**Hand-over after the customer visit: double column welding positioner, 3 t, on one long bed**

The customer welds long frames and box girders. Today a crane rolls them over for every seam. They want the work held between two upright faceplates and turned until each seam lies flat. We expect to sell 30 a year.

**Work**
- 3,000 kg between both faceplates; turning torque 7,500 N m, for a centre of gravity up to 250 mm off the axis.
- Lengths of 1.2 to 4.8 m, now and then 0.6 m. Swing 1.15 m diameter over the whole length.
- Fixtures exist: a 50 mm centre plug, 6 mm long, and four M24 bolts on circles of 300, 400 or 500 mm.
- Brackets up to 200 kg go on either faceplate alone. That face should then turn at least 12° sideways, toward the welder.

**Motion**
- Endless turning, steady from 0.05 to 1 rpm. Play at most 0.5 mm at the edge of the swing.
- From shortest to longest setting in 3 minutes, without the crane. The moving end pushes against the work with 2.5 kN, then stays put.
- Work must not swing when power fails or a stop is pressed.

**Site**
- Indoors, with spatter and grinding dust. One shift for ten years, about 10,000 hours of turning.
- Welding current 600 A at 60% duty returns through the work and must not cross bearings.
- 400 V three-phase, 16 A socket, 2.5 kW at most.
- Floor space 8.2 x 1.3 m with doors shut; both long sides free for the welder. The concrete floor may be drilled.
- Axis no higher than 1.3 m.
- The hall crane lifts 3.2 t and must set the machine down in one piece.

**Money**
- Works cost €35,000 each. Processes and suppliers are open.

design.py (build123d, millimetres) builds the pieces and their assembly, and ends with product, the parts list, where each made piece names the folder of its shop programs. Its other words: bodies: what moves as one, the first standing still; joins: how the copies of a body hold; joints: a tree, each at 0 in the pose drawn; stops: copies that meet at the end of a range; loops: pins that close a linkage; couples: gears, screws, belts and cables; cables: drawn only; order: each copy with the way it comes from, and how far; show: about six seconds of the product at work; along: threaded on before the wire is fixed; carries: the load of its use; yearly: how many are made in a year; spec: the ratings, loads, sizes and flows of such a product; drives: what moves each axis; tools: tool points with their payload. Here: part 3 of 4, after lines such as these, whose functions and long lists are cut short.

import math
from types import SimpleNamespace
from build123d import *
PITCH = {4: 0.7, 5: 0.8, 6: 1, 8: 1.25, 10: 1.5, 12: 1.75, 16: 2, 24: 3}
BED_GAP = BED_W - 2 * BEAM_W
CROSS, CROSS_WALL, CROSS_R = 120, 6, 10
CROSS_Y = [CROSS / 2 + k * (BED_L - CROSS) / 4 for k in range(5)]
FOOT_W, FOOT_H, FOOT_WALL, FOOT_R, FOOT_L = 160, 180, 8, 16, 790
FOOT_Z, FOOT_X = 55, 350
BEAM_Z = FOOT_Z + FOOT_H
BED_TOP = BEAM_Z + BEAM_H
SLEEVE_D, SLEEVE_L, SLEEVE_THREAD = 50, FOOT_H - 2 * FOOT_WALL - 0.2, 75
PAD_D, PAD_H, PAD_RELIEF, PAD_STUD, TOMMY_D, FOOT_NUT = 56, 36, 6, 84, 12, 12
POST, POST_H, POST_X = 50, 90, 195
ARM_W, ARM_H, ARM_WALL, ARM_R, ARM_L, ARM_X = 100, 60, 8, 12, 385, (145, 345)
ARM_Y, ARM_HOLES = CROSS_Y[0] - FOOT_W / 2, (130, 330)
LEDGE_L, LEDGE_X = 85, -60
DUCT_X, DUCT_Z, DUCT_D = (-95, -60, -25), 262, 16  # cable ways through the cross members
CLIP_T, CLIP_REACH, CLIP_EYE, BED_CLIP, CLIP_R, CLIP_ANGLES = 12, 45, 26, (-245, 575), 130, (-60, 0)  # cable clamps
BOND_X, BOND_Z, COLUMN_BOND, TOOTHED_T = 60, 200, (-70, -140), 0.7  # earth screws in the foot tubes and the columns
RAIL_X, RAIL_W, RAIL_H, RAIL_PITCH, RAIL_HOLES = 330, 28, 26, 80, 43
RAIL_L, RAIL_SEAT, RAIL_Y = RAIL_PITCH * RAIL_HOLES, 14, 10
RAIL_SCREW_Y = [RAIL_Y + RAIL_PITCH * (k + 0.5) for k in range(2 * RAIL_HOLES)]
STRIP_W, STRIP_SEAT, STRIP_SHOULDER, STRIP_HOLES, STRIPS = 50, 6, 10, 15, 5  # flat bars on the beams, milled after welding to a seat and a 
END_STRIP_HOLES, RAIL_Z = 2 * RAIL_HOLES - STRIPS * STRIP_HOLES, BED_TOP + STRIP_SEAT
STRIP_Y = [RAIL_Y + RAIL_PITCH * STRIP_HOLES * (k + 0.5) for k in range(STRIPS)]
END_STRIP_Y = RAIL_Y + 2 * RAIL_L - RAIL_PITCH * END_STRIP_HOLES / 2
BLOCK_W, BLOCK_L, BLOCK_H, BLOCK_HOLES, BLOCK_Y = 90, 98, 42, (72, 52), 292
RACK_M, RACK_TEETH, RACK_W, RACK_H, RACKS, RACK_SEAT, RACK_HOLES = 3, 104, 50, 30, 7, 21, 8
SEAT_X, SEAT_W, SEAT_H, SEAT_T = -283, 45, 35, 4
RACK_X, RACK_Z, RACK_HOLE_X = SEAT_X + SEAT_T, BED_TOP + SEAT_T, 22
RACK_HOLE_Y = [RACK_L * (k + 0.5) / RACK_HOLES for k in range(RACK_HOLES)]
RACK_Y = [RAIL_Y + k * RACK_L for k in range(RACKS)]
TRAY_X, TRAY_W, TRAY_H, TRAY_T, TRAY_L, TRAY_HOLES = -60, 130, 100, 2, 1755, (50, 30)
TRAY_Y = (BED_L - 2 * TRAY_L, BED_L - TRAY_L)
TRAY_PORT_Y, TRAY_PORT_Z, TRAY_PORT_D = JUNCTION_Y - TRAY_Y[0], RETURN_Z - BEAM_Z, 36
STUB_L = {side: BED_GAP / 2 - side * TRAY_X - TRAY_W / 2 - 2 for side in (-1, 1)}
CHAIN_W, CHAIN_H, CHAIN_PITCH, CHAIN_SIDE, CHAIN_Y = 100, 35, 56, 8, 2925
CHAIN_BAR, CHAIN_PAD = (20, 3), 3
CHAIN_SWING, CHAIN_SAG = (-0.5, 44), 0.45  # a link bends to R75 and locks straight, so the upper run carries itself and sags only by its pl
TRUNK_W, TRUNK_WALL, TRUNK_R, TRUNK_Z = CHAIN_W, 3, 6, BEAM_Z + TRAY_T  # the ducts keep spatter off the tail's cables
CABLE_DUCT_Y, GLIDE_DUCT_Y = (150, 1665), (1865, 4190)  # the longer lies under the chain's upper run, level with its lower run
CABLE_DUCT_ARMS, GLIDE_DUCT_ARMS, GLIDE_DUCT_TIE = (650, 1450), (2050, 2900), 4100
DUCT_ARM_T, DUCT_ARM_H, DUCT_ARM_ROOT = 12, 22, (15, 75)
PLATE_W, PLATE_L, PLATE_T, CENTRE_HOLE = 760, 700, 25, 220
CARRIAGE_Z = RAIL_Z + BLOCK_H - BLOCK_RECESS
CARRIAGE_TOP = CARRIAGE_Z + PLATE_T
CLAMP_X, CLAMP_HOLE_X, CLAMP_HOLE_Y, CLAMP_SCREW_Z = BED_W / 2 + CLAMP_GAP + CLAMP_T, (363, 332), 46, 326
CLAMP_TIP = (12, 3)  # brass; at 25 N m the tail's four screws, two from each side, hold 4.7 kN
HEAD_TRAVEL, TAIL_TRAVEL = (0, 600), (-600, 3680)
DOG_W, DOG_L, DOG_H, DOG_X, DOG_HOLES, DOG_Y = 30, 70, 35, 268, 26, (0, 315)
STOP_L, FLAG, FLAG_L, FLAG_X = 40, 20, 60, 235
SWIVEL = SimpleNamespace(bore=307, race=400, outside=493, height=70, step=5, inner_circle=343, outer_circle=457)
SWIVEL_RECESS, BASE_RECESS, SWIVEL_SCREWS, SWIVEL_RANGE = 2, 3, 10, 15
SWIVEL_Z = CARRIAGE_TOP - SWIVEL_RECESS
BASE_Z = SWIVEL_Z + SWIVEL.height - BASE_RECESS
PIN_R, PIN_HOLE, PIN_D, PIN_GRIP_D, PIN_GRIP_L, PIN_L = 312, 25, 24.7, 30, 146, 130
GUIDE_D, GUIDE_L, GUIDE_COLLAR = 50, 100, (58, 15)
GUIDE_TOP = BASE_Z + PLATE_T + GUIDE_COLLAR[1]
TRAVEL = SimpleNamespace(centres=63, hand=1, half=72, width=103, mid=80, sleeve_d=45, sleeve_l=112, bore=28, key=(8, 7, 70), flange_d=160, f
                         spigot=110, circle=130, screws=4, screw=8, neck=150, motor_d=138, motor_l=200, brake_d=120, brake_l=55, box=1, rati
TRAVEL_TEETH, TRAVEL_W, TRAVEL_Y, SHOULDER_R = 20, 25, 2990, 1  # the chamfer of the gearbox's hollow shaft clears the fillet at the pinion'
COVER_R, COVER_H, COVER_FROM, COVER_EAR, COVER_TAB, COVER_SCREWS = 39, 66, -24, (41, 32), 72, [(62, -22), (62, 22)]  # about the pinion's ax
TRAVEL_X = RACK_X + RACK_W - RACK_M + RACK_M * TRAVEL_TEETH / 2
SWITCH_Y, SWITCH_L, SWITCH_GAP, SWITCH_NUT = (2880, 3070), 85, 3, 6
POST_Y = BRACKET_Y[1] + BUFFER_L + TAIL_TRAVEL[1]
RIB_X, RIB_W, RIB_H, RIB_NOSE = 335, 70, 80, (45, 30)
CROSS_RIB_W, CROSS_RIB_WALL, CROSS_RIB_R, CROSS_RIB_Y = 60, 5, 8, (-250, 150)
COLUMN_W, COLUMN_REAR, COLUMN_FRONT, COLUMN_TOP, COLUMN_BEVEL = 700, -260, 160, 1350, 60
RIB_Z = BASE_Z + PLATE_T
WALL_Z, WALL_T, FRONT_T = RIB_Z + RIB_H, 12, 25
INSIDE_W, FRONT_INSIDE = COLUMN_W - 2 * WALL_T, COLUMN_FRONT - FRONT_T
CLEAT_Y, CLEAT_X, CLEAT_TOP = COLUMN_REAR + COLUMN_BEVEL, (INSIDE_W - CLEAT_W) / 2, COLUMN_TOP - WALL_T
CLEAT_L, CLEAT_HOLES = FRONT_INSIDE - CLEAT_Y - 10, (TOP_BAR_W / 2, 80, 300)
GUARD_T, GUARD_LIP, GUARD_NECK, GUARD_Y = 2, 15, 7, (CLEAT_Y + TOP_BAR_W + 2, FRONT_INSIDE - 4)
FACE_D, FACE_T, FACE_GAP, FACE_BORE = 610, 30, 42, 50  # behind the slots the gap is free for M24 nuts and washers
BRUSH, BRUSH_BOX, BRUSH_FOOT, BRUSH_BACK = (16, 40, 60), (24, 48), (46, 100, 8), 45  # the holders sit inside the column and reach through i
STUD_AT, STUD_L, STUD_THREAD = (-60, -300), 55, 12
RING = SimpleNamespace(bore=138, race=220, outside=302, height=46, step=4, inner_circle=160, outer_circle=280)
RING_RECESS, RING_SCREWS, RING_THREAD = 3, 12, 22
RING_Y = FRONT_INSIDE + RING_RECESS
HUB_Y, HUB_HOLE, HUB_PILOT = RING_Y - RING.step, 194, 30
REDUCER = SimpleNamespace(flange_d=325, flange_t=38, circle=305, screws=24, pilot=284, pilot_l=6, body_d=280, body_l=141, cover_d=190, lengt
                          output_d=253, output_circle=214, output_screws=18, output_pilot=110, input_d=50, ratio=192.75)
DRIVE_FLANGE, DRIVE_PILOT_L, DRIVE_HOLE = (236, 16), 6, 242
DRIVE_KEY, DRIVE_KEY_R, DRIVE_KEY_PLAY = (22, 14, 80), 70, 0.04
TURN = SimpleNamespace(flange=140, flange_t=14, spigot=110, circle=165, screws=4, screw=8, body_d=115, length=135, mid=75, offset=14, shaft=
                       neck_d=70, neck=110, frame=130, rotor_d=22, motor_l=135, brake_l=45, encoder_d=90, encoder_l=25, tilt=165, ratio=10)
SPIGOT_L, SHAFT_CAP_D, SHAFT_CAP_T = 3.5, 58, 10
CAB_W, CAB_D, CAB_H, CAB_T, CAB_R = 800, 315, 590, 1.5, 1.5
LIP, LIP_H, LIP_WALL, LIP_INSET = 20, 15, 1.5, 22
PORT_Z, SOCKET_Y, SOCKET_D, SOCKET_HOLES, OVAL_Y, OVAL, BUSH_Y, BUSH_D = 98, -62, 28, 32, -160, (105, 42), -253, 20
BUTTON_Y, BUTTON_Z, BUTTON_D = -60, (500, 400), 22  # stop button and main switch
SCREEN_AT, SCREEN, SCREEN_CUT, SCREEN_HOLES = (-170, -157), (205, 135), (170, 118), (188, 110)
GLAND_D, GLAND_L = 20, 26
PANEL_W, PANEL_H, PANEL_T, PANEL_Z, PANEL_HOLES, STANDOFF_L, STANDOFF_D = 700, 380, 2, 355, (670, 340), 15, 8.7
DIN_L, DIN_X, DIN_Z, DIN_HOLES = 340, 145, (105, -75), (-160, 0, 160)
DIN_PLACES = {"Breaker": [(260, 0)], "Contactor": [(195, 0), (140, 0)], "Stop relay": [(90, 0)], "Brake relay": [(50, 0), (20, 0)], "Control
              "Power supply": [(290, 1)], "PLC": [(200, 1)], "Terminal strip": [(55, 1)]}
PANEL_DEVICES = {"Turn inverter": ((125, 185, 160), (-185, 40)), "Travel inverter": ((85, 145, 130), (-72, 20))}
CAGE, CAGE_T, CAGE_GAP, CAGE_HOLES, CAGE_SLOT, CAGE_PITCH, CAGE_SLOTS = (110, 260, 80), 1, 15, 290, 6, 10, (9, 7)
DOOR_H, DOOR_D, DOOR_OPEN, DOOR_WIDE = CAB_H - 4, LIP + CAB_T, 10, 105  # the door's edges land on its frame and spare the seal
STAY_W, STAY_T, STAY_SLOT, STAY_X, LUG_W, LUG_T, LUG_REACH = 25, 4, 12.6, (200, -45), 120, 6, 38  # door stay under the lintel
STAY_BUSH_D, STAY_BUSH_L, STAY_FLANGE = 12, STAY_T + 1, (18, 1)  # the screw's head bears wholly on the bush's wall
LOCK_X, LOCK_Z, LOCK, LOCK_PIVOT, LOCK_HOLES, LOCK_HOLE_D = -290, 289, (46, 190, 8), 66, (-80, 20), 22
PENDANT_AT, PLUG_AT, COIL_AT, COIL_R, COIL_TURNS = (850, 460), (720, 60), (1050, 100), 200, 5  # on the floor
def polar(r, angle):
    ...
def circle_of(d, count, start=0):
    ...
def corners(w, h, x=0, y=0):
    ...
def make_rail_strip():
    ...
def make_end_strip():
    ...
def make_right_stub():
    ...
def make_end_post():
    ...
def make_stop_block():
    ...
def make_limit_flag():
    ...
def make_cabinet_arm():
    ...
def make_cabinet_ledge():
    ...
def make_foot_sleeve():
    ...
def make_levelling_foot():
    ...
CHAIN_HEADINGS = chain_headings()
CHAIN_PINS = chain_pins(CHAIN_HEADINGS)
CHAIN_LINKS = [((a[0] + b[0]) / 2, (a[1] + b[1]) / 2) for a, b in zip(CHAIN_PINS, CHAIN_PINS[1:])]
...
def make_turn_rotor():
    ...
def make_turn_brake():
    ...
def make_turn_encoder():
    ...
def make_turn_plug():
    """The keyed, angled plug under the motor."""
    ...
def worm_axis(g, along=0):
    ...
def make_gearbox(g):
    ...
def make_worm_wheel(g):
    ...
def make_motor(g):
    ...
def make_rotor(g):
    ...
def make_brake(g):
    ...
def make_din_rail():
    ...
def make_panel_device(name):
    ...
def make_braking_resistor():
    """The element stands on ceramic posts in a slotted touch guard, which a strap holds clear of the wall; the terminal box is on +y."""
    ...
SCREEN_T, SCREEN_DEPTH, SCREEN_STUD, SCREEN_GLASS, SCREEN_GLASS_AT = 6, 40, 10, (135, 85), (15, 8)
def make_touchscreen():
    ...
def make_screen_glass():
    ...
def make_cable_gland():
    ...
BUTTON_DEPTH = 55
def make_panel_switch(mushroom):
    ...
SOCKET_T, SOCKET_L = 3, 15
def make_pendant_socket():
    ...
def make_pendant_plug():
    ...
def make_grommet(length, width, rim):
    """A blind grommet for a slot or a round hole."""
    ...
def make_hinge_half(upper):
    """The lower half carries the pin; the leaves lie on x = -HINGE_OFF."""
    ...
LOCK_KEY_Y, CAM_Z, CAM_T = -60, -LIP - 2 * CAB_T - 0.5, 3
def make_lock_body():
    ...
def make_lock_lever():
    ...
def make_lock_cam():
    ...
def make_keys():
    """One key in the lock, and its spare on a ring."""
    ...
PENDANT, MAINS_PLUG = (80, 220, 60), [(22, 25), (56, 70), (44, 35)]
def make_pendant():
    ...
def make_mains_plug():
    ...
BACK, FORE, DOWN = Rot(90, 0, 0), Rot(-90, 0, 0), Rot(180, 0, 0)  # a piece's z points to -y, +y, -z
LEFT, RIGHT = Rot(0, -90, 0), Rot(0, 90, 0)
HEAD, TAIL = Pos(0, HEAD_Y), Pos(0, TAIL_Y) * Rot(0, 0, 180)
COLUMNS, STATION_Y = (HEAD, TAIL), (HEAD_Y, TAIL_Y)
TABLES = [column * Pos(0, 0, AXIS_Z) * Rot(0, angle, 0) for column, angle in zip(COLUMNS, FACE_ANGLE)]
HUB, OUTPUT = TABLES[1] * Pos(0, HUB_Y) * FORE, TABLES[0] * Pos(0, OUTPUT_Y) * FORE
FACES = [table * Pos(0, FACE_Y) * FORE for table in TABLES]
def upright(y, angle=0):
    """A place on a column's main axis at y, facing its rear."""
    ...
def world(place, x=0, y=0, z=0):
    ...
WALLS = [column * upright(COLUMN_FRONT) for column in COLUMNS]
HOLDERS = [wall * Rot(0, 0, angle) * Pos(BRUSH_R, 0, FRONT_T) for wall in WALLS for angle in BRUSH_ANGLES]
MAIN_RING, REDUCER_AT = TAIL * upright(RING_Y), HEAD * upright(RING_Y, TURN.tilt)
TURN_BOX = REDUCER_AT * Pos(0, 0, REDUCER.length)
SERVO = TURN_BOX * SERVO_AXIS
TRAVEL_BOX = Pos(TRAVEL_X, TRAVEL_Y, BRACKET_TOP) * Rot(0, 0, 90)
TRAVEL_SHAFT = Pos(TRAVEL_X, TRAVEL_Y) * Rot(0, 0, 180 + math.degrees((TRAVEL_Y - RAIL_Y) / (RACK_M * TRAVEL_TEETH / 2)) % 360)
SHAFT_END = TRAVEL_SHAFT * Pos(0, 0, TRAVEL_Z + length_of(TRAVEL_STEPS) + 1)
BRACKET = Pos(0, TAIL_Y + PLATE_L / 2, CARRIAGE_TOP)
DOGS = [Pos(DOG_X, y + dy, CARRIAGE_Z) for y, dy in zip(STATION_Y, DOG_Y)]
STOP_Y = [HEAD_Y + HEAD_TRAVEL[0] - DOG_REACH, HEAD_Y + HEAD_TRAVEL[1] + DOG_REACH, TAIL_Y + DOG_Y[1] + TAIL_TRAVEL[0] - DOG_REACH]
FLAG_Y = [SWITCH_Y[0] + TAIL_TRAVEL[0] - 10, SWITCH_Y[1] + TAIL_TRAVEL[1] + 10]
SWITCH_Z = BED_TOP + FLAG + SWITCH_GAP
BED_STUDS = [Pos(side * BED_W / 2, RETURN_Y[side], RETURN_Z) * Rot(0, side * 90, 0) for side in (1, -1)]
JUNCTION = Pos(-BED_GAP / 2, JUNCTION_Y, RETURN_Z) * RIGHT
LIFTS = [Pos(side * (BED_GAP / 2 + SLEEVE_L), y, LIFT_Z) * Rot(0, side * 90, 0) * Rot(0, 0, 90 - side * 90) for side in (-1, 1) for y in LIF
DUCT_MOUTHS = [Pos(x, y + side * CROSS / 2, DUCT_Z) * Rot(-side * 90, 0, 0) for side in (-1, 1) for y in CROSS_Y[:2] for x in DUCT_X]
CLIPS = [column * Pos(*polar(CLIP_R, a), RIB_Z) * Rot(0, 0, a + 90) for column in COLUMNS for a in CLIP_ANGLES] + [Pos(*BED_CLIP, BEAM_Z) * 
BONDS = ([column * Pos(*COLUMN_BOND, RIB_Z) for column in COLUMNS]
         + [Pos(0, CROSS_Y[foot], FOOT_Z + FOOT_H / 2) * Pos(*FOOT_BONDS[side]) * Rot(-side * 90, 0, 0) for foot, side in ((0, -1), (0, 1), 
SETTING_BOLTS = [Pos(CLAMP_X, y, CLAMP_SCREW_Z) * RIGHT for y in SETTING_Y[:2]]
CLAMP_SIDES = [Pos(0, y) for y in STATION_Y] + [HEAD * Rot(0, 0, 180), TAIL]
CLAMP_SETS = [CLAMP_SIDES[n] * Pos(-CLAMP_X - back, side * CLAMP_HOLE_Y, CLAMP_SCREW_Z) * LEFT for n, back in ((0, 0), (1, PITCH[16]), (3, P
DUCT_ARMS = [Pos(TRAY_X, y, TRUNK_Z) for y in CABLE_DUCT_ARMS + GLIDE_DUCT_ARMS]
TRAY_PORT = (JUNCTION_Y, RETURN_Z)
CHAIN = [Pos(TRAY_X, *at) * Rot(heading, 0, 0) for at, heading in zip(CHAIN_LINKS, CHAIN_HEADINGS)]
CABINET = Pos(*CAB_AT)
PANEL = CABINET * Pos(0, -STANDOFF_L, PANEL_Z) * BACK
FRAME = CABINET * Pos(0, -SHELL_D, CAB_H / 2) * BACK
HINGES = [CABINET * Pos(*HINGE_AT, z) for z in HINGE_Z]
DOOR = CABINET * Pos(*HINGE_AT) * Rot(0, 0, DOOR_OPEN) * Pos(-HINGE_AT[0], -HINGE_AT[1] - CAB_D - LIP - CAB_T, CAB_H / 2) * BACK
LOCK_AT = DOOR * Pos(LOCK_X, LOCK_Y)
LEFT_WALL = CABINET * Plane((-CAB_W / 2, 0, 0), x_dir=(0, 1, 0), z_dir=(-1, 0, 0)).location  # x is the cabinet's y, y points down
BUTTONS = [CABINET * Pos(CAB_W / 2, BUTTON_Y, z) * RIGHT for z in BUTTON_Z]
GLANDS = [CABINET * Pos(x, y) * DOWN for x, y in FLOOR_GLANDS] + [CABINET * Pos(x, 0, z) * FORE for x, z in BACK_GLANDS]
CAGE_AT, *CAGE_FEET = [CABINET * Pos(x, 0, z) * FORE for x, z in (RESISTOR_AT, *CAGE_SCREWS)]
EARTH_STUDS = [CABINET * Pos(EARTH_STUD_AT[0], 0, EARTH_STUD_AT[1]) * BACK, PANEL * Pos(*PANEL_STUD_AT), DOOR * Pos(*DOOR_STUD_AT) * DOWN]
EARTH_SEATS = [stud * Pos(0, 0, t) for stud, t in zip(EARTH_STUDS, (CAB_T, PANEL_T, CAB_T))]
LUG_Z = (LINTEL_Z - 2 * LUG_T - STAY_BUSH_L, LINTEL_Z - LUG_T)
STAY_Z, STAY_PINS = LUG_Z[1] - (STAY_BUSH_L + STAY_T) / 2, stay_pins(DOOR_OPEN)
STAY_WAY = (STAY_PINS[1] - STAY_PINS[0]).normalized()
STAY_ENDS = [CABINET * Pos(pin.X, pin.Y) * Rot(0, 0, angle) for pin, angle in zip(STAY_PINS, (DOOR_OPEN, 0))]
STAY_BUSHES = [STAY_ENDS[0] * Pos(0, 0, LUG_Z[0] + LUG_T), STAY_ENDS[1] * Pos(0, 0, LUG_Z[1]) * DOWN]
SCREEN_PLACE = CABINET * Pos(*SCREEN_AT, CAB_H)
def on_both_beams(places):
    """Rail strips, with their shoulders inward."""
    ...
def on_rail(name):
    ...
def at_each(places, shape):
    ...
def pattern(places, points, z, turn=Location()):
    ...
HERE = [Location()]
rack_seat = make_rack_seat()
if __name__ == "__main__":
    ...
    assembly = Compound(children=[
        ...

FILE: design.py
        *at_each([Pos((BED_GAP - STUB_L[1]) / 2, y, BEAM_Z + CROSS / 2) for y in CROSS_Y[2:]], make_right_stub()),  # Right stub
        *at_each([Pos(side * POST_X, POST_Y + POST / 2, BED_TOP) for side in (-1, 1)], make_end_post()),  # End post
        *at_each([Pos(DOG_X, y, BED_TOP) for y in STOP_Y], make_stop_block()),  # Stop block
        *at_each([Pos(FLAG_X, y, BED_TOP) for y in FLAG_Y], make_limit_flag()),  # Limit flag
        *at_each([Pos(x, ARM_Y, FOOT_Z + ARM_H / 2) for x in ARM_X], make_cabinet_arm()),  # Cabinet arm
        Pos(LEDGE_X, ARM_Y, FOOT_Z + ARM_H / 2) * make_cabinet_ledge(),  # Cabinet ledge-1
        *at_each([Pos(side * FOOT_X, y, FOOT_Z + FOOT_WALL) * DOWN for side in (-1, 1) for y in CROSS_Y] + LIFTS, make_foot_sleeve()),  # Foot sleeve
        *at_each(LIFTS, make_lifting_ring()),  # Lifting ring
        *at_each([Pos(side * FOOT_X, y) * Rot(0, 0, 150) for side in (-1, 1) for y in CROSS_Y], make_levelling_foot()),  # Levelling foot
        *at_each([Pos(side * FOOT_X, y, FOOT_Z - FOOT_NUT) for side in (-1, 1) for y in CROSS_Y], make_nut(24, 36, FOOT_NUT)),  # Foot nut
        *at_each(on_both_beams(STRIP_Y), make_rail_strip()),  # Rail strip
        *at_each(on_both_beams([END_STRIP_Y]), make_end_strip()),  # End strip
        *at_each([Pos(side * RAIL_X, RAIL_Y + k * RAIL_L, RAIL_Z) for k in range(2) for side in (-1, 1)], make_rail()),  # Rail
        *at_each([Pos(side * RAIL_X, y, RAIL_Z + RAIL_SEAT) for side in (-1, 1) for y in RAIL_SCREW_Y], make_cap_screw(8, 25)),  # Rail screw
        *at_each([Pos(SEAT_X, y, BED_TOP) for y in RACK_Y[:5]], rack_seat),  # Rack seat
        *at_each([Pos(SEAT_X, y, BED_TOP) for y in RACK_Y[5:]], rack_seat),  # Far rack seat
        Pos(RACK_X, RAIL_Y, RACK_Z) * make_rack(),  # Rack-1
        *at_each([Pos(RACK_X + RACK_HOLE_X, y + dy, RACK_Z + RACK_SEAT) for y in RACK_Y for dy in RACK_HOLE_Y], make_cap_screw(8, 35)),  # Rack screw
        *at_each([Pos(TRAY_X, y, BEAM_Z) for y in TRAY_Y], make_chain_tray()),  # Chain tray
        *at_each(pattern([Pos(TRAY_X, y, BEAM_Z) for y in TRAY_Y], [at for k, at in enumerate(TRAY_FLOOR_HOLES) if k % 3 < 2], TRAY_T), make_button_screw(6, 12)),  # Tray screw
        *at_each([arm * Pos(0, DUCT_ARM_T / 2) * BACK for arm in DUCT_ARMS], make_duct_arm()),  # Duct arm
        Pos(TRAY_X, CABLE_DUCT_Y[0], TRUNK_Z) * make_cable_duct(),  # Cable duct-1
        Pos(TRAY_X, GLIDE_DUCT_Y[0], TRUNK_Z) * make_glide_duct(),  # Glide duct-1
        *at_each(pattern(DUCT_ARMS, [(0, 0)], -DUCT_ARM_H, DOWN), make_cap_screw(6, 25)),  # Duct screw
        Pos(TRAY_X, GLIDE_DUCT_TIE, BEAM_Z) * DOWN * make_button_screw(6, 6),  # Duct tie screw-1
        CHAIN[0] * make_chain_end(CHAIN_PAD, -1),  # Chain head-1
        *at_each(CHAIN[1:-1], make_chain_link()),  # Chain link
        CHAIN[-1] * make_chain_end(0, 1),  # Chain foot-1
        *at_each([Pos(TRAY_X + x, CHAIN_LINKS[-1][0], BEAM_Z) * DOWN for x in CHAIN_SCREW_X], make_button_screw(6, 8)),  # Chain foot screw
        *at_each(pattern(HERE, BRACKET_HOLES[6], BRACKET_TOP), make_cap_screw(6, 30)),  # Chain head screw
        *at_each(BED_STUDS + pattern(WALLS, [STUD_AT], FRONT_T) + [JUNCTION], make_return_stud()),  # Return stud
        *at_each(CLIPS, make_cable_clamp()),  # Cable clamp
        *at_each(pattern(CLIPS, [(0, 0)], CLIP_T), make_cap_screw(6, 20)),  # Cable clamp screw
        *at_each(BONDS + EARTH_SEATS, make_washer(6.4, 11, TOOTHED_T)),  # Earth washer
        *at_each(pattern(BONDS, [(0, 0)], TOOTHED_T), make_cap_screw(6, 10)),  # Earth screw
        *at_each(DUCT_MOUTHS, make_bush(DUCT_D, 11, CROSS_WALL)),  # Duct bush
        Pos(TRAY_X - TRAY_W / 2, *TRAY_PORT) * LEFT * make_bush(TRAY_PORT_D, 30, TRAY_T),  # Tray bush-1

        *at_each(pattern(COLUMNS, BLOCKS, RAIL_Z), make_guide_block()),  # Guide block
        *at_each(pattern(COLUMNS, [(0, 0)], CARRIAGE_Z), make_carriage_plate()),  # Carriage plate
        *at_each(pattern(COLUMNS, BLOCK_SCREWS, CARRIAGE_TOP - 11), make_cap_screw(10, 25)),  # Block screw
        *at_each(pattern(CLAMP_SIDES, [(-CLAMP_X, 0)], CLAMP_TOP, DOWN), make_clamp_bracket()),  # Clamp bracket
        *at_each(pattern(CLAMP_SIDES, CLAMP_SCREWS, CLAMP_TOP - 11), make_cap_screw(10, 30)),  # Clamp bracket screw
        *at_each(CLAMP_SETS, make_set_screw()),  # Clamp screw
        *at_each(SETTING_BOLTS, make_hex_bolt(16, 35)),  # Setting bolt
        *at_each(DOGS, make_stop_dog()),  # Stop dog
        *at_each(pattern(DOGS, [(0, -DOG_HOLES / 2), (0, DOG_HOLES / 2)], PLATE_T - 11), make_cap_screw(10, 25)),  # Dog screw
        *at_each([dog * Pos(0, side * DOG_L / 2, BUFFER_Z) * Rot(-side * 90, 0, 0) for dog, side in ((DOGS[0], -1), (DOGS[0], 1), (DOGS[1], -1))]
                 + [BRACKET * Pos(*at) * FORE for at in BRACKET_BUFFERS], make_buffer()),  # Buffer
        *at_each(pattern(COLUMNS, [(0, 0)], SWIVEL_Z), make_swivel_inner_ring()),  # Swivel inner ring
        *at_each(pattern(COLUMNS, [(0, 0)], SWIVEL_Z), make_swivel_outer_ring()),  # Swivel outer ring
        *at_each(pattern(COLUMNS, CARRIAGE_THREADS[16], SWIVEL_Z + SWIVEL.height - SWIVEL.step - 17), make_cap_screw(16, 70)),  # Swivel screw
        *at_each(pattern(COLUMNS, SWIVEL_STOPS, CARRIAGE_TOP), make_cap_screw(12, 20)),  # Swivel stop

        BRACKET * make_drive_bracket(),  # Drive bracket-1
        *at_each(pattern(HERE, BRACKET_HOLES[12], BRACKET_TOP), make_hex_bolt(12, 35)),  # Drive bracket screw
        TRAVEL_BOX * make_gearbox(TRAVEL),  # Travel gearbox-1
        TRAVEL_SHAFT * Pos(0, 0, BRACKET_TOP) * make_worm_wheel(TRAVEL),  # Travel worm wheel-1
        TRAVEL_BOX * worm_axis(TRAVEL) * make_motor(TRAVEL),  # Travel motor-1
        TRAVEL_BOX * worm_axis(TRAVEL) * make_rotor(TRAVEL),  # Travel rotor-1
        TRAVEL_BOX * worm_axis(TRAVEL, TRAVEL.neck + TRAVEL.motor_l) * make_brake(TRAVEL),  # Travel brake-1
        *at_each(pattern(HERE, BRACKET_HOLES[8], CARRIAGE_TOP, DOWN), make_cap_screw(8, 30)),  # Travel gearbox screw
        TRAVEL_SHAFT * Pos(0, 0, TRAVEL_Z) * make_travel_pinion(),  # Travel pinion-1
        TRAVEL_SHAFT * Pos(0, 0, TRAVEL_Z + TRAVEL_KEY_Z) * make_key(TRAVEL.key, TRAVEL.bore),  # Travel key-1
        SHAFT_END * make_shaft_cap(),  # Shaft cap-1
        SHAFT_END * Pos(0, 0, SHAFT_CAP_T) * make_countersunk_screw(10, 25),  # Shaft cap screw-1
        Pos(TRAVEL_X, TRAVEL_Y, CARRIAGE_TOP - COVER_H) * make_pinion_cover(),  # Pinion cover-1
        *at_each(pattern(HERE, COVER_THREADS, CARRIAGE_TOP - GUARD_T, DOWN), make_button_screw(6, 10)),  # Pinion cover screw
        *at_each(pattern(HERE, SWITCH_HOLES, SWITCH_Z), make_proximity_switch()),  # Proximity switch
        *at_each([place for z in (BRACKET_TOP, CARRIAGE_TOP - SWITCH_NUT) for place in pattern(HERE, SWITCH_HOLES, z)], make_nut(12, 18, SWITCH_NUT)),  # Switch nut

        *at_each(pattern(COLUMNS, [(0, 0)], BASE_Z), make_base_plate()),  # Base plate
        *at_each(pattern(COLUMNS, [(-RIB_X, 0), (RIB_X, 0)], RIB_Z), make_side_rib()),  # Side rib
        *at_each(pattern(COLUMNS, [(0, y) for y in CROSS_RIB_Y], RIB_Z + RIB_H / 2), make_cross_rib()),  # Cross rib
        *at_each(pattern(COLUMNS, [(-COLUMN_W / 2, 0), (INSIDE_W / 2, 0)], WALL_Z, Plane.YZ.location), make_side_wall()),  # Side wall
        *at_each([column * upright(COLUMN_REAR + WALL_T) for column in COLUMNS], make_rear_wall()),  # Rear wall
        WALLS[0] * make_head_front_wall(),  # Head front wall-1
        WALLS[1] * make_tail_front_wall(),  # Tail front wall-1
        *at_each(pattern(COLUMNS, [(-CLEAT_X, CLEAT_Y), (CLEAT_X, CLEAT_Y)], CLEAT_TOP), make_cleat()),  # Cleat
        *at_each(pattern(COLUMNS, [(0, -PIN_R)], GUIDE_TOP - GUIDE_L), make_pin_guide()),  # Pin guide
        *at_each(pattern(COLUMNS, [(0, -PIN_R)], GUIDE_TOP - PIN_L), make_index_pin()),  # Index pin
        *at_each(pattern(COLUMNS, BASE_SCREWS, RIB_Z), make_washer(17, 30, 3)),  # Base washer
        *at_each(pattern(COLUMNS, BASE_SCREWS, RIB_Z + 3), make_cap_screw(16, 50)),  # Base screw
        *at_each(pattern(COLUMNS, [(0, CLEAT_Y + CLEAT_HOLES[0])], COLUMN_TOP), make_top_bar()),  # Top bar
        *at_each(pattern(COLUMNS, [(side * CLEAT_X, CLEAT_Y + CLEAT_HOLES[0]) for side in (-1, 1)], COLUMN_TOP), make_countersunk_screw(6, 20)),  # Top bar screw
        HEAD * Pos(0, GUARD_Y[0], CLEAT_TOP) * make_gear_guard(),  # Gear guard-1
        *at_each(pattern([HEAD * Pos(0, GUARD_Y[0], CLEAT_TOP)], GUARD_HOLES, GUARD_T), make_button_screw(6, 12)),  # Guard screw

        MAIN_RING * make_main_outer_ring(),  # Main outer ring-1
        TABLES[1] * Pos(0, RING_Y) * BACK * make_main_inner_ring(),  # Main inner ring-1

        *at_each(pattern([MAIN_RING], RING_HOLES, RING.height - RING.step), make_cap_screw(12, 60)),  # Ring screw
        HUB * Pos(0, 0, -HUB_PILOT) * make_hub(),  # Hub-1
        *at_each(pattern([HUB], HUB_SCREWS, RING.step - RING.height, DOWN), make_cap_screw(12, 60)),  # Hub screw
        *at_each(FACES, make_faceplate()),  # Faceplate
        *at_each(pattern(FACES, FACE_SCREWS, FACE_T - 17), make_cap_screw(16, 40)),  # Faceplate screw
        *at_each(HOLDERS, make_brush_holder()),  # Brush holder
        *at_each(HOLDERS, make_brush()),  # Brush
        *at_each(pattern(WALLS, BRUSH_SCREWS, FRONT_T + BRUSH_FOOT[2]), make_cap_screw(6, 20)),  # Brush screw

        REDUCER_AT * make_reducer_case(),  # Reducer case-1
        OUTPUT * make_reducer_output(),  # Reducer output-1
        REDUCER_AT * make_reducer_input(),  # Reducer input-1
        *at_each(pattern([REDUCER_AT], REDUCER_SCREWS, REDUCER.flange_t), make_cap_screw(12, 55)),  # Reducer screw
        OUTPUT * Pos(0, 0, -DRIVE_PILOT_L) * make_drive_hub(),  # Drive hub-1
        *at_each(pattern([OUTPUT], OUTPUT_SCREWS, DRIVE_FLANGE[1]), make_cap_screw(12, 35)),  # Drive hub screw
        *at_each(pattern(FACES[:1], circle_of(2 * DRIVE_KEY_R, 2), -KEY_SEAT), make_drive_key()),  # Drive key
        TURN_BOX * make_turn_gearbox(),  # Turn gearbox-1
        TURN_BOX * make_turn_crown_wheel(),  # Turn crown wheel-1
        TURN_BOX * Pos(0, 0, INPUT_KEY_Z) * make_key(TURN.key, TURN.shaft),  # Input key-1
        SERVO * make_turn_motor(),  # Turn motor-1
        SERVO * make_turn_rotor(),  # Turn rotor-1
        SERVO * make_turn_brake(),  # Turn brake-1
        SERVO * make_turn_encoder(),  # Turn encoder-1
        SERVO * make_turn_plug(),  # Turn plug-1
        *at_each(pattern([TURN_BOX], GEARBOX_SCREWS, TURN.flange_t), make_cap_screw(8, 25)),  # Turn gearbox screw

        CABINET * make_cabinet_shell(),  # Cabinet shell-1
        CABINET * make_cabinet_floor(),  # Cabinet floor-1
        CABINET * Pos(0, 0, CAB_H - CAB_T) * make_cabinet_top(),  # Cabinet top-1
        FRAME * make_door_frame(),  # Door frame-1
        *at_each([FRAME * Rot(0, 0, a) * Pos(0, JAMB_L / 2, CAB_T + LIP_H / 2) for a in (0, 180)], make_door_sill()),  # Door sill
        *at_each([FRAME * Rot(0, 0, a) * Pos(0, SILL_L / 2, CAB_T + LIP_H / 2) for a in (90, 270)], make_door_jamb()),  # Door jamb
        *at_each(pattern([CABINET], CABINET_SCREWS, CAB_T), make_cap_screw(8, 12)),  # Cabinet screw
        *at_each(HINGES, make_hinge_half(False)),  # Hinge pin half
        *at_each([hinge * Rot(0, 0, DOOR_OPEN) for hinge in HINGES], make_hinge_half(True)),  # Hinge door half
        DOOR * make_door(),  # Door-1
        DOOR * make_door_seal(),  # Door seal-1
        *at_each([end * Pos(0, -LUG_REACH, z) for end, z in zip(STAY_ENDS, LUG_Z)], make_stay_lug()),  # Stay lug
        Plane(world(STAY_ENDS[0], z=STAY_Z), x_dir=STAY_WAY).location * make_door_stay(),  # Door stay-1
        *at_each(STAY_BUSHES, make_stay_bush()),  # Stay bush
        *at_each(pattern(STAY_BUSHES, [(0, 0)], STAY_BUSH_L + STAY_FLANGE[1]), make_button_screw(6, 12)),  # Stay screw
        LOCK_AT * make_lock_body(),  # Lock body-1
        LOCK_AT * Pos(0, LOCK_PIVOT) * make_lock_lever(),  # Lock lever-1
        LOCK_AT * Pos(0, LOCK_PIVOT, CAM_Z) * make_lock_cam(),  # Lock cam-1
        LOCK_AT * Pos(0, LOCK_PIVOT, CAM_Z - CAM_T) * DOWN * make_button_screw(6, 12),  # Cam screw-1
        LOCK_AT * Pos(0, LOCK_KEY_Y, LOCK[2] + 3) * make_keys(),  # Keys-1
        *at_each(pattern([LOCK_AT], [(0, y) for y in LOCK_HOLES], -CAB_T, DOWN), make_button_screw(4, 6)),  # Lock screw
        *at_each([CABINET * Pos(x, 0, z) * BACK for x, z in STANDOFFS], make_washer(6, STANDOFF_D, STANDOFF_L)),  # Standoff
        *at_each(EARTH_STUDS, make_stud()),  # Earth stud
        *at_each(pattern(EARTH_SEATS, [(0, 0)], TOOTHED_T), make_nut(6, 10, 5.2)),  # Earth nut
        PANEL * make_mounting_plate(),  # Mounting plate-1
        *at_each(pattern([PANEL], DIN_SCREWS + DEVICE_SCREWS, 0, DOWN) + pattern(CAGE_FEET, [(0, 0)], -CAB_T, DOWN), make_clinch_nut()),  # Clinch nut
        *at_each(pattern([PANEL], corners(*PANEL_HOLES), PANEL_T), make_button_screw(6, 12)),  # Mounting plate screw
        *at_each(pattern([PANEL], [(DIN_X, z) for z in DIN_Z], PANEL_T), make_din_rail()),  # DIN rail
        *at_each(pattern([PANEL], DIN_SCREWS, PANEL_T + 1) + pattern([PANEL], DEVICE_SCREWS, PANEL_T + 2) + pattern(CAGE_FEET, [(0, 0)], CAGE_T), make_button_screw(4, 6)),  # Device screw
        *on_rail("Breaker"),  # Breaker
        *on_rail("Contactor"),  # Contactor
        *on_rail("Stop relay"),  # Stop relay
        *on_rail("Brake relay"),  # Brake relay
        *on_rail("Control breaker"),  # Control breaker
        *on_rail("Power supply"),  # Power supply
        *on_rail("PLC"),  # PLC
        *on_rail("Terminal strip"),  # Terminal strip
        PANEL * Pos(*PANEL_DEVICES["Turn inverter"][1], PANEL_T) * make_panel_device("Turn inverter"),  # Turn inverter-1
        PANEL * Pos(*PANEL_DEVICES["Travel inverter"][1], PANEL_T) * make_panel_device("Travel inverter"),  # Travel inverter-1
        CAGE_AT * make_braking_resistor(),  # Braking resistor-1
        SCREEN_PLACE * make_touchscreen(),  # Touchscreen-1
        SCREEN_PLACE * Pos(*SCREEN_GLASS_AT, SCREEN_T - 2) * make_screen_glass(),  # Screen glass-1
        *at_each(pattern([SCREEN_PLACE], corners(*SCREEN_HOLES), -CAB_T - 3.2), make_nut(4, 7, 3.2)),  # Screen nut
        *at_each(GLANDS, make_cable_gland()),  # Cable gland
        *at_each(pattern(GLANDS, [(0, 0)], -CAB_T - 6), make_nut(GLAND_D, 26, 6)),  # Gland nut
        BUTTONS[0] * make_panel_switch(True),  # Stop button-1
        BUTTONS[1] * make_panel_switch(False),  # Main switch-1
        *at_each(pattern(BUTTONS, [(0, 0)], -CAB_T - 6), make_nut(BUTTON_D, 27, 6)),  # Button nut
        LEFT_WALL * Pos(SOCKET_Y, -PORT_Z) * make_pendant_socket(),  # Pendant socket-1
        LEFT_WALL * Pos(SOCKET_Y, -PORT_Z, SOCKET_L - 8) * make_pendant_plug(),  # Pendant plug-1
        *at_each(pattern([LEFT_WALL], [(y, -z) for y, z in SOCKET_SCREWS], SOCKET_T), make_button_screw(4, 10)),  # Socket screw
        *at_each(pattern([LEFT_WALL], [(y, -z) for y, z in SOCKET_SCREWS], -CAB_T - 3.2), make_nut(4, 7, 3.2)),  # Socket nut
        LEFT_WALL * Pos(OVAL_Y, -PORT_Z) * make_grommet(*OVAL, 10),  # Oval grommet-1
        LEFT_WALL * Pos(BUSH_Y, -PORT_Z) * make_grommet(BUSH_D, BUSH_D, 5),  # Round grommet-1
        Pos(*PENDANT_AT) * make_pendant(),  # Pendant-1
        Pos(*PLUG_AT, MAINS_PLUG[1][0] / 2) * FORE * make_mains_plug(),  # Mains plug-1
    ])


# ======== Product
def copies(name, count, station=0):
    """The names of count copies; station 1 gives the next count, which belong to the tail."""
    return [f"{name}-{station * count + k + 1}" for k in range(count)]


def named(names, *numbers):
    return [f"{name}-{k}" for name in names.split(", ") for k in numbers or (1,)]


def made(name, material, finish, **more):
    return {name: {"folder": name.lower().replace(" ", "_"), "material": material, "finish": finish, **more}}


def bought(name, what, finish=None, grams=None, **more):
    return {name: {"bought": what, **({"finish": finish} if finish else {}), **({"grams": grams} if grams else {}), **more}}


def thread(m, start, end, male=False, pitch=None):
    return {"male": male, "d": m, "pitch": pitch or PITCH[m], "from": list(start), "to": list(end)}


def tapped_down(m, points, z, depth):
    return [thread(m, (x, y, z), (x, y, z - depth)) for x, y in points]


def gearmotor(name, g, what, grams):
    threads = tapped_down(g.screw, circle_of(g.circle, g.screws, 180 / g.screws), 0, -g.flange_t)
    return (bought(f"{name} gearbox", what, MOTOR_BLUE, grams[0], threads=threads) | bought(f"{name} worm wheel", what, "bronze", grams[1])
            | bought(f"{name} motor", what, MOTOR_BLUE, grams[2]) | bought(f"{name} rotor", what, "steel", grams[3]) | bought(f"{name} brake", what, "black paint", grams[4]))


BLUE, MOTOR_BLUE, BEIGE, YELLOW, BLACK = "#1593cc paint", "#1a6aa5 paint", "#cfcfae paint", "#e6bd5a paint", "blackened steel"
S235, S355, C45, ALLOY, SHEET = "mild steel S235", "structural steel S355", "steel C45", "alloy steel 42CrMo4", "steel DC01"
REDUCER_UNIT = "sealed cycloidal reducer size 500 with main bearing and input flange, 192.75:1, 1 arcmin, 4900 N m at 15 rpm, 12250 N m peak"
TURN_UNIT = "hypoid gearbox size 115, 10:1, 150 N m, with 1.5 kW 400 V servo motor, 7.2 N m to 2000 rpm, thermistor, 10 N m 24 V brake and absolute encoder"
TRAVEL_UNIT = "helical worm gearbox size 63, 150:1, 170 N m, with 0.37 kW 400 V motor 71B-4 and 4 N m brake"
SWIVEL_UNIT, RING_UNIT = "sealed four-point slewing ring bearing 307 x 493 x 70", "sealed four-point slewing ring bearing 138 x 302 x 46"
BRUSH_UNIT = "insulated sprung brush holder with copper-graphite brush 16 x 40, 200 A"
HINGE_UNIT, LOCK_UNIT = "weld-on lift-off hinge 12 x 80", "swing handle cabinet lock with cam and keys"
CHAIN_UNIT, CHAIN_BLACK = "polyamide drag chain 100 x 35, pitch 56, R75, self-supporting, with dividers and strain relief end brackets", "#2e2e2c plastic"
SCREEN_UNIT, CONNECTOR = "7 inch touchscreen 24 V 7 W with four M4 studs", "round 12 pole connector, size 28, 5 A"
# Screws from M10 up are class 10.9. All that sit in turning or travelling parts go in with medium thread locker; the clamp screws have a locking patch.
# The duct screws only keep the ducts from shifting, and are tightened to 3 N m.
SCREWS = {"ISO4762 M6x10": "Earth screw", "ISO4762 M6x20": "Brush screw, Cable clamp screw", "ISO4762 M6x25": "Duct screw", "ISO4762 M6x30": "Chain head screw",
          "ISO4762 M8x12": "Cabinet screw", "ISO4762 M8x25": "Rail screw, Turn gearbox screw", "ISO4017 M12x35": "Drive bracket screw", "ISO4017 M16x35": "Setting bolt",
          "ISO4762 M8x30": "Travel gearbox screw", "ISO4762 M8x35": "Rack screw", "ISO4762 M10x25": "Block screw, Dog screw",
          "ISO4762 M10x30": "Clamp bracket screw", "ISO4762 M12x20": "Swivel stop", "ISO4762 M12x35": "Drive hub screw",
          "ISO4762 M12x55": "Reducer screw", "ISO4762 M12x60": "Ring screw, Hub screw", "ISO4762 M16x40": "Faceplate screw",
          "ISO4762 M16x50": "Base screw", "ISO4762 M16x70": "Swivel screw",
          "ISO10642 M6x20": "Top bar screw", "ISO10642 M10x25": "Shaft cap screw", "ISO7380 M4x6": "Device screw, Lock screw", "ISO7380 M4x10": "Socket screw",
          "ISO7380 M6x6": "Duct tie screw", "ISO7380 M6x8": "Chain foot screw", "ISO7380 M6x10": "Pinion cover screw",
          "ISO7380 M6x12": "Tray screw, Guard screw, Cam screw, Mounting plate screw, Stay screw"}
SMALL_PARTS = {"ISO7089 M16": "Base washer", "ISO4035 M12x1": "Switch nut", "ISO4035 M24": "Foot nut", "ISO4032 M6": "Earth nut", "ISO4032 M4": "Socket nut, Screen nut",
               "CLINCH M4": "Clinch nut", "STANDOFF M6x15": "Standoff", "STUD M6x20": "Earth stud"}
PAINTED = ("Left beam, Right beam, Left extension, Right extension, Beam cap, Foot tube, Cross member, Left stub, Right stub, End post, Stop block, Limit flag, Cabinet arm, "
           "Cabinet ledge, Foot sleeve, Carriage plate, Clamp bracket, Stop dog, Drive bracket, Base plate, Side rib, Cross rib, Side wall, Rear wall, Head front wall, "
           "Tail front wall, Cleat, Pin guide, Top bar, Rail strip, End strip, Duct arm, Cable duct, Glide duct")
PIECES = {}
for entry in (
    *[made(name, S355 if name == "Clamp bracket" else S235, BLUE) for name in PAINTED.split(", ")],
    *[made(name, SHEET, BEIGE) for name in ("Cabinet shell", "Cabinet floor", "Cabinet top", "Door frame", "Door")],
    *[made(name, S235, BEIGE) for name in ("Door sill", "Door jamb", "Stay lug")],
    made("Pinion cover", SHEET, BLUE), made("Gear guard", SHEET, "black paint"), made("Travel pinion", ALLOY, BLACK),
    *[made(name, C45, BLACK) for name in ("Shaft cap", "Index pin")],
    made("Levelling foot", C45, BLUE, threads=[thread(24, (0, 0, PAD_H + PAD_RELIEF), (0, 0, PAD_H + PAD_STUD), True)]),
    made("Foot sleeve", S235, BLUE, threads=tapped_down(24, [(0, 0)], 0, SLEEVE_THREAD)),
    made("Rack seat", S235, YELLOW), made("Far rack seat", S235, BLUE, folder="rack_seat"), made("Chain tray", SHEET, YELLOW), made("Door stay", S235, "zinc steel"),
    made("Hub", C45, "zinc steel"), made("Drive hub", C45, "zinc steel"), made("Faceplate", S355, BLACK), made("Mounting plate", "galvanised steel DX51D", "zinc steel"),
    *[bought(name, what, BLACK) for what, names in SCREWS.items() for name in names.split(", ")],
    *[bought(name, what) for what, names in SMALL_PARTS.items() for name in names.split(", ")],
    bought("Rail", "profile rail size 30, 3440 long", "steel", 15400),
    bought("Guide block", "flanged linear guide block size 30 with wipers", "#2c3a30 paint", 1160, threads=tapped_down(10, corners(*BLOCK_HOLES), BLOCK_H, BLOCK_FLANGE)),
    bought("Rack", "steel rack module 3, 30 x 50, set of 7 lengths of 980", "#74402e paint", 73000),
    bought("Chain link", CHAIN_UNIT, CHAIN_BLACK, 65),
    *[bought(name, CHAIN_UNIT, CHAIN_BLACK, 90, threads=tapped_down(6, [(x, 0) for x in CHAIN_SCREW_X], CHAIN_H / 2 + pad, pad + 7))
      for name, pad in (("Chain head", CHAIN_PAD), ("Chain foot", 0))],
    bought("Swivel inner ring", SWIVEL_UNIT, "steel", 25000),
    bought("Swivel outer ring", SWIVEL_UNIT, "steel", 30000, threads=tapped_down(16, BASE_SCREWS, SWIVEL.height, 32)),
    bought("Main inner ring", RING_UNIT, "steel", 7200), bought("Main outer ring", RING_UNIT, "steel", 9800),
    bought("Reducer case", REDUCER_UNIT, MOTOR_BLUE, 24000, threads=tapped_down(TURN.screw, GEARBOX_SCREWS, REDUCER.length, GEARBOX_THREAD)),
    bought("Reducer output", REDUCER_UNIT, "steel", 40000, threads=tapped_down(12, OUTPUT_SCREWS, 0, RING_THREAD)), bought("Reducer input", REDUCER_UNIT, "steel", 1100),
    *[bought(f"Turn {name}", TURN_UNIT, finish, grams) for name, finish, grams in (("gearbox", "black paint", 6000), ("crown wheel", "steel", 1500), ("motor", "black paint", 5200),
                                                                                  ("rotor", "steel", 2300), ("brake", "black paint", 1900), ("encoder", "black plastic", 300), ("plug", "nickel", 120))],
    gearmotor("Travel", TRAVEL, TRAVEL_UNIT, (6000, 1700, 4800, 1900, 1500)),
    *[bought(name, "parallel key DIN 6885 A {} x {} x {}".format(*key), "steel")
      for name, key in (("Drive key", DRIVE_KEY), ("Input key", TURN.key), ("Travel key", TRAVEL.key))],
    bought("Cable clamp", f"rubber-lined cable clamp {CLIP_EYE}", "black plastic", 20), bought("Earth washer", "toothed lock washer DIN 6797, 6.4", "zinc steel", 0.3),
    *[bought(name, f"snap-in grommet {d}", "black rubber", 3, material="rubber EPDM") for name, d in (("Duct bush", DUCT_D), ("Tray bush", TRAY_PORT_D))],
    bought("Buffer", "rubber buffer 25 x 20 with M8 stud", "black rubber", 22, threads=[thread(8, (0, 0, 0), (0, 0, 2 - BUFFER_THREAD), True)]),
    bought("Clamp screw", "brass-tipped set screw M16 x 25", BLACK, 30, threads=[thread(16, (0, 0, 0), (0, 0, CLAMP_TIP[1] - SET_SCREW_L), True)]),
    bought("Proximity switch", "inductive proximity switch M12 x 85, 24 V, 5 mm range", "nickel", 45, threads=[thread(12, (0, 0, 0), (0, 0, SWITCH_L - 5), True, 1)]),
    bought("Brush holder", BRUSH_UNIT, "black plastic", 220), bought("Brush", BRUSH_UNIT, "copper", 200),
    bought("Return stud", "insulated stud terminal M10, 600 A", "#8a2a20 plastic", 110, threads=[thread(8, (0, 0, 0), (0, 0, -10), True)]),
    bought("Lifting ring", "swivel hoist ring M24, 3 t in every direction", YELLOW, 900, threads=[thread(24, (0, 0, 0), (0, 0, -36), True)]),
    bought("Door seal", "self-adhesive hollow rubber seal 10 x 7, 2.6 m", "black rubber", 50, material="rubber EPDM"),
    bought("Hinge pin half", HINGE_UNIT, BEIGE, 55, material=S235), bought("Hinge door half", HINGE_UNIT, BEIGE, 45, material=S235),
    bought("Lock body", LOCK_UNIT, "black paint", 260, threads=tapped_down(4, [(0, y) for y in LOCK_HOLES], 0, -5.5)),
    bought("Lock lever", LOCK_UNIT, "black paint", 150, threads=tapped_down(6, [(0, 0)], CAM_Z, -12)),
    bought("Lock cam", "cam for the cabinet lock, 80 long", "zinc steel", 40), bought("Keys", LOCK_UNIT, "nickel", 18),
    bought("Stay bush", "flanged steel spacer 6.2 x 12 x 5", "zinc steel", 2),
    bought("DIN rail", "top-hat rail 35 x 7.5, 340 long", "zinc steel", 120),
    bought("Breaker", "circuit breaker 3 pole C10 400 V with rail clip", "light grey plastic", 330),
    bought("Contactor", "contactor 3 pole 12 A 400 V, 24 V coil, with rail clip", "dark grey plastic", 480),
    bought("Stop relay", "two-channel emergency stop relay 24 V with rail clip", "yellow plastic", 200),
    bought("Brake relay", "brake relay 24 V coil, 400 V 2 A, with rail clip", "dark grey plastic", 70),
    bought("Control breaker", "circuit breaker 1 pole B4 24 V DC with rail clip", "light grey plastic", 110),
    bought("Power supply", "power supply 400 V to 24 V 5 A with rail clip", "dark grey paint", 650),
    bought("PLC", "PLC 24 V, 14 inputs, 10 outputs, RS-485, with rail clip", "dark grey plastic", 420),
    bought("Terminal strip", "terminal strip of 16 blocks 2.5 mm2 and 7 earth blocks, each with rail clip", "dark grey plastic", 260),
    bought("Turn inverter", "servo inverter 400 V 1.5 kW 5.4 A with encoder and thermistor inputs, brake contact and torque limit", "black plastic", 2200),
    bought("Travel inverter", "frequency inverter 400 V 0.75 kW 2.1 A", "black plastic", 1200),
    bought("Braking resistor", "braking resistor 100 ohm 300 W, IP54 aluminium case with thermal switch and touch guard", "zinc steel", 1500),
    bought("Touchscreen", SCREEN_UNIT, "#2a2a28 plastic", 520, threads=[thread(4, (x, y, 0), (x, y, -SCREEN_STUD), True) for x, y in corners(*SCREEN_HOLES)]),
    bought("Screen glass", SCREEN_UNIT, "#9a9a96 plastic", 45),
    bought("Cable gland", "cable gland M20 x 1.5", "black plastic", 12, threads=[thread(GLAND_D, (0, 0, 0), (0, 0, -10), True, 1.5)]),
    bought("Gland nut", "lock nut M20 x 1.5", "black plastic", 2, threads=[thread(GLAND_D, (0, 0, 0), (0, 0, 6), False, 1.5)]),
    bought("Stop button", "emergency stop button 22 mm, two contacts", "red plastic", 60, threads=[thread(BUTTON_D, (0, 0, 0), (0, 0, -BUTTON_DEPTH), True, 1.5)]),
    bought("Main switch", "lockable main switch 3 pole 16 A 400 V, 22 mm, with neutral and earth terminals", "red plastic", 110, threads=[thread(BUTTON_D, (0, 0, 0), (0, 0, -BUTTON_DEPTH), True, 1.5)]),
    bought("Button nut", "lock nut M22 x 1.5", "black plastic", 2, threads=[thread(BUTTON_D, (0, 0, 0), (0, 0, 6), False, 1.5)]),
    bought("Pendant socket", CONNECTOR, "nickel", 50), bought("Pendant plug", CONNECTOR, "nickel", 110),
    bought("Oval grommet", "oval blind grommet 105 x 42", "black rubber", 45, material="rubber EPDM"),
    bought("Round grommet", "blind grommet 20", "black rubber", 4, material="rubber EPDM"),
    bought("Pendant", "pendant switch with stop button, two direction buttons and speed knob", "yellow plastic", 650),
    bought("Mains plug", "CEE plug 5 pole 16 A 400 V", "red plastic", 180),
):
    PIECES |= entry

ENDS = ("head", "tail")
FRONT_WALLS = ("Head front wall-1", "Tail front wall-1")
CLAMPS = ((1, 2), (3, 4, 5, 6))  # the clamp screws of head and tail; 5 and 6 bear on the right beam
SERVO_PARTS = named("Turn gearbox, Turn motor, Turn brake, Turn encoder, Turn plug")


def of_station(k, **counts):
    return [copy for name, count in counts.items() for copy in copies(name.replace("_", " "), count, k)]


def station_bodies(k):
    end = ENDS[k]
    carriage = of_station(k, Carriage_plate=1, Guide_block=4, Block_screw=16, Clamp_bracket=1, Clamp_bracket_screw=4, Stop_dog=1, Dog_screw=2,
                          Swivel_inner_ring=1, Swivel_screw=SWIVEL_SCREWS, Swivel_stop=2)
    column = of_station(k, Base_plate=1, Swivel_outer_ring=1, Side_rib=2, Cross_rib=2, Side_wall=2, Rear_wall=1, Cleat=2, Pin_guide=1, Base_washer=8, Base_screw=8,
                        Top_bar=1, Top_bar_screw=2, Brush_holder=3, Brush=3, Brush_screw=6, Cable_clamp=2, Cable_clamp_screw=2, Earth_washer=1, Earth_screw=1)
    table = of_station(k, Faceplate=1, Faceplate_screw=6)
    return {f"{end} carriage": carriage, f"{end} column": column + [FRONT_WALLS[k], f"Return stud-{k + 3}"], f"{end} table": table, f"{end} pin": of_station(k, Index_pin=1),
            **{f"{end} clamp {n}": [f"Clamp screw-{screw}"] for n, screw in enumerate(CLAMPS[k], 1)}}


BODIES = {"bed": named("Left beam, Right beam"), **station_bodies(0), **station_bodies(1),
          "input shaft": named("Reducer input, Input key, Turn crown wheel"), "turn rotor": ["Turn rotor-1"],
          "travel pinion": named("Travel pinion, Travel key, Travel worm wheel, Shaft cap, Shaft cap screw"), "travel rotor": ["Travel rotor-1"],
          "door": named("Door, Door seal, Lock body, Keys, Stay lug, Stay screw, Stay bush") + named("Hinge door half, Lock screw", 1, 2) + named("Earth stud, Earth nut", 3) + ["Earth washer-8"],
          "door stay": ["Door stay-1"], "lock lever": named("Lock lever, Lock cam, Cam screw"), **{f"setting bolt {n}": [f"Setting bolt-{n}"] for n in (1, 2)}}
LINKS = copies("Chain link", len(CHAIN) - 2)
BODIES |= {f"chain {k}": [copy] for k, copy in enumerate(LINKS, 1)}
BODIES["head carriage"] += copies("Buffer", 2) + of_station(2, Clamp_bracket=1, Clamp_bracket_screw=4)
BODIES["head table"] += of_station(0, Reducer_output=1, Drive_hub=1, Drive_hub_screw=REDUCER.output_screws, Drive_key=2)
BODIES["head column"] += SERVO_PARTS + of_station(0, Reducer_case=1, Reducer_screw=REDUCER.screws, Turn_gearbox_screw=TURN.screws, Gear_guard=1, Guard_screw=4)
BODIES["tail table"] += of_station(0, Main_inner_ring=1, Hub=1, Hub_screw=RING_SCREWS)
BODIES["tail column"] += of_station(0, Main_outer_ring=1, Ring_screw=RING_SCREWS)
BODIES["tail carriage"] += (named("Drive bracket, Travel gearbox, Travel motor, Travel brake, Pinion cover") + named("Buffer", 3, 4, 5) + copies("Pinion cover screw", 2)
                            + of_station(0, Drive_bracket_screw=4, Travel_gearbox_screw=TRAVEL.screws, Proximity_switch=2, Switch_nut=4, Chain_head=1, Chain_head_screw=2)
                            + of_station(3, Clamp_bracket=1, Clamp_bracket_screw=4))


def joined(how, these, those):
    return [[a, b, how] for a in these for b in those]


def paired(how, these, those):
    return [[a, b, how] for a, b in zip(these, those)]


def station_joins(k):
    """A column is MAG welded and stress relieved before its seats are cut."""
    base, ribs, (rear_rib, front_rib), sides = of_station(k, Base_plate=1), copies("Side rib", 2, k), copies("Cross rib", 2, k), copies("Side wall", 2, k)
    walls = [f"Rear wall-{k + 1}", FRONT_WALLS[k]]
    return (joined("weld", base, ribs + [rear_rib, front_rib, f"Pin guide-{k + 1}"]) + joined("weld", ribs, [rear_rib, front_rib]) + paired("weld", ribs, sides)
            + paired("weld", [rear_rib, front_rib], walls) + joined("weld", sides, walls) + paired("weld", sides, copies("Cleat", 2, k)))


def strip_joins(k):
    """The last long strip bridges the beam's splice."""
    strips = copies("Rail strip", STRIPS, k)
    return joined("weld", [BEAMS[k]], strips) + joined("weld", [EXTENSIONS[k]], [strips[-1], f"End strip-{k + 1}"])


BEAMS, EXTENSIONS, FOOT_TUBES = named("Left beam, Right beam"), named("Left extension, Right extension"), copies("Foot tube", 5)
DIN_COPIES = {row: sorted(((x, f"{name}-{k + 1}") for name, places in DIN_PLACES.items() for k, (x, r) in enumerate(places) if r == row)) for row in (0, 1)}
JOINS = [
    # The bed is MAG welded, the cabinet TIG welded and ground.
    *joined("weld", BEAMS, FOOT_TUBES[:4] + copies("Cross member", 2)), *joined("weld", EXTENSIONS, FOOT_TUBES[3:]), *paired("weld", BEAMS, EXTENSIONS),
    *paired("weld", BEAMS + EXTENSIONS, copies("Beam cap", 4)), *paired("weld", EXTENSIONS, named("Left stub, Right stub", 3)), ["Right extension-1", "Limit flag-2", "weld"],
    *joined("weld", BEAMS[:1], copies("Left stub", 2)), *joined("weld", BEAMS[1:], copies("Right stub", 2) + copies("Stop block", 3) + ["Limit flag-1"]),
    *paired("weld", FOOT_TUBES + FOOT_TUBES[2:], copies("Cross member", 2) + named("Left stub, Right stub", 1, 2, 3)),
    *paired("weld", named("Left stub, Right stub", 3), copies("End post", 2)), *paired("weld", FOOT_TUBES * 2, copies("Foot sleeve", 10)),
    *joined("weld", FOOT_TUBES[:1], copies("Cabinet arm", 2) + ["Cabinet ledge-1"]),
    *strip_joins(0), *strip_joins(1), *joined("weld", BEAMS[:1], copies("Duct arm", len(DUCT_ARMS))), *station_joins(0), *station_joins(1),
    *paired("snap", named("Cross member", 1, 1, 1, 2, 2, 2) * 2, copies("Duct bush", 12)), ["Chain tray-1", "Tray bush-1", "snap"],
    ["Travel pinion-1", "Shaft cap screw-1", "glue"],  # thread locker
    ["Door-1", "Door seal-1", "glue"],
    *joined("weld", BEAMS[:1], named("Foot sleeve", 11, 12)), *joined("weld", BEAMS[1:], named("Foot sleeve", 13, 14)),  # for the lifting rings
    *joined("weld", ["Cabinet shell-1"], named("Cabinet floor, Cabinet top, Door frame") + copies("Hinge pin half", 2)),
    *joined("weld", ["Door frame-1"], named("Cabinet floor, Cabinet top") + named("Door sill, Door jamb", 1, 2)), *joined("weld", ["Door-1"], copies("Hinge door half", 2)),
    *paired("weld", named("Door, Door sill"), copies("Stay lug", 2)), ["Door-1", "Earth stud-3", "press"], *joined("press", ["Mounting plate-1"], copies("Clinch nut", 10) + ["Earth stud-2"]),
    *joined("press", ["Cabinet shell-1"], copies("Standoff", 4) + named("Clinch nut", 11, 12) + ["Earth stud-1"]), *joined("snap", ["Cabinet shell-1"], named("Oval grommet, Round grommet")),
    *[[copy, f"DIN rail-{row + 1}", "clamp"] for row in (0, 1) for _, copy in DIN_COPIES[row]],  # by each device's own spring clip
]

X, Y, Z = (1, 0, 0), (0, 1, 0), (0, 0, 1)
NX, NY, NZ = (-1, 0, 0), (0, -1, 0), (0, 0, -1)
PIN_LIFT, DOOR_RANGE = 30, (-DOOR_OPEN, DOOR_WIDE - DOOR_OPEN)


def joint(name, kind, on, moves, at, axis, **more):
    return {"name": name, "type": kind, "on": on, "moves": moves, "at": list(at), "axis": list(axis), **more}


def station_joints(k):
    end, y, backed_off = ENDS[k], STATION_Y[k], 360 * k
    clamps = [joint(f"{end} clamp {n}", "screw", f"{end} carriage", f"{end} clamp {n}", world(CLAMP_SETS[screw - 1]), X if n < 3 else NX, pitch=PITCH[16],
                    range=[backed_off - 13 * 360, backed_off], comes_out=True) for n, screw in enumerate(CLAMPS[k], 1)]
    freed = {clamp["name"]: -360 for clamp in clamps} | {f"setting bolt {n}": -8 * 360 for n in (1, 2)}
    setting = {"after": freed, "holds_by": ["Setting bolt-1", "Right beam-1"]} if end == "head" else {}
    return [joint(f"{end} travel", "slide", "bed", f"{end} carriage", (0, y, CARRIAGE_Z), Y, range=list((HEAD_TRAVEL, TAIL_TRAVEL)[k]), **setting), *clamps,
            joint(f"{end} swivel", "hinge", f"{end} carriage", f"{end} column", (0, y, SWIVEL_Z + SWIVEL.height / 2), Z, range=[-SWIVEL_RANGE, SWIVEL_RANGE],
                  after={f"{end} pin": PIN_LIFT}, holds_by=[f"Index pin-{k + 1}", f"Carriage plate-{k + 1}"]),
            joint(f"{end} pin", "slide", f"{end} column", f"{end} pin", world(COLUMNS[k], 0, -PIN_R, GUIDE_TOP), Z, range=[0, PIN_L], comes_out=True),
            joint(f"{end} rotation", "hinge", f"{end} column", f"{end} table", world(TABLES[k], y=RING_Y - RING.height / 2), Y, **({"holds_by": "load"} if k else {}))]


JOINTS = [*station_joints(0), *station_joints(1),
          *[joint(f"setting bolt {n}", "screw", "head carriage", f"setting bolt {n}", world(bolt), NX, pitch=PITCH[16], range=[-18 * 360, 0], comes_out=True)
            for n, bolt in enumerate(SETTING_BOLTS, 1)],
          joint("input shaft", "hinge", "head column", "input shaft", world(TURN_BOX), Y),
          joint("turn rotor", "hinge", "head column", "turn rotor", world(SERVO, z=TURN.neck), SERVO.z_axis.direction),
          joint("travel pinion", "hinge", "tail carriage", "travel pinion", world(TRAVEL_BOX, z=TRAVEL.mid), Z),
          joint("travel rotor", "hinge", "tail carriage", "travel rotor", world(TRAVEL_BOX * worm_axis(TRAVEL, TRAVEL.neck)), X),
          joint("door", "hinge", "bed", "door", world(HINGES[0]), Z, range=list(DOOR_RANGE), holds_by="hand"),
          joint("door stay", "hinge", "door", "door stay", world(STAY_ENDS[0], z=STAY_Z + STAY_T / 2), Z),
          joint("lock", "hinge", "door", "lock lever", world(LOCK_AT, y=LOCK_PIVOT), (*polar(1, DOOR_OPEN - 90), 0), range=[-90, 0], holds_by=["Lock lever-1", "Lock body-1"])]
JOINTS += [joint(f"chain {k}", "hinge", f"chain {k + 1}" if k < len(LINKS) else "bed", f"chain {k}", (TRAY_X, *CHAIN_PINS[k + 1]), X, limp=True,
                 range=[round(swing - CHAIN_HEADINGS[k] + CHAIN_HEADINGS[k + 1], 2) for swing in (CHAIN_SWING[0] * (k < len(LINKS)), CHAIN_SWING[1])]) for k in range(len(LINKS), 0, -1)]
STOPS = [{"joint": name, "at": at, "between": between} for name, at, between in (
    ("head travel", HEAD_TRAVEL[0], ["Buffer-1", "Stop block-1"]), ("head travel", HEAD_TRAVEL[1], ["Buffer-2", "Stop block-2"]),
    ("tail travel", TAIL_TRAVEL[0], ["Buffer-3", "Stop block-3"]), ("tail travel", TAIL_TRAVEL[1], ["Buffer-4", "End post-1"]),
    *[(f"{ENDS[k]} swivel", side * SWIVEL_RANGE, [f"Pin guide-{k + 1}", f"Swivel stop-{2 * k + n}"]) for k in (0, 1) for n, side in ((1, -1), (2, 1))],
    *[(f"{ENDS[k]} pin", 0, [f"Index pin-{k + 1}", f"Pin guide-{k + 1}"]) for k in (0, 1)],
    *[(f"{ENDS[k]} clamp {n}", 360 * k, [f"Clamp screw-{screw}", BEAMS[n > 2]]) for k in (0, 1) for n, screw in enumerate(CLAMPS[k], 1)],
    *[(f"setting bolt {n}", 0, [f"Setting bolt-{n}", "Clamp bracket-3"]) for n in (1, 2)],
    ("door", DOOR_RANGE[0], ["Door-1", "Door frame-1"]), ("door", DOOR_RANGE[1], ["Door stay-1", "Stay bush-2"]))]
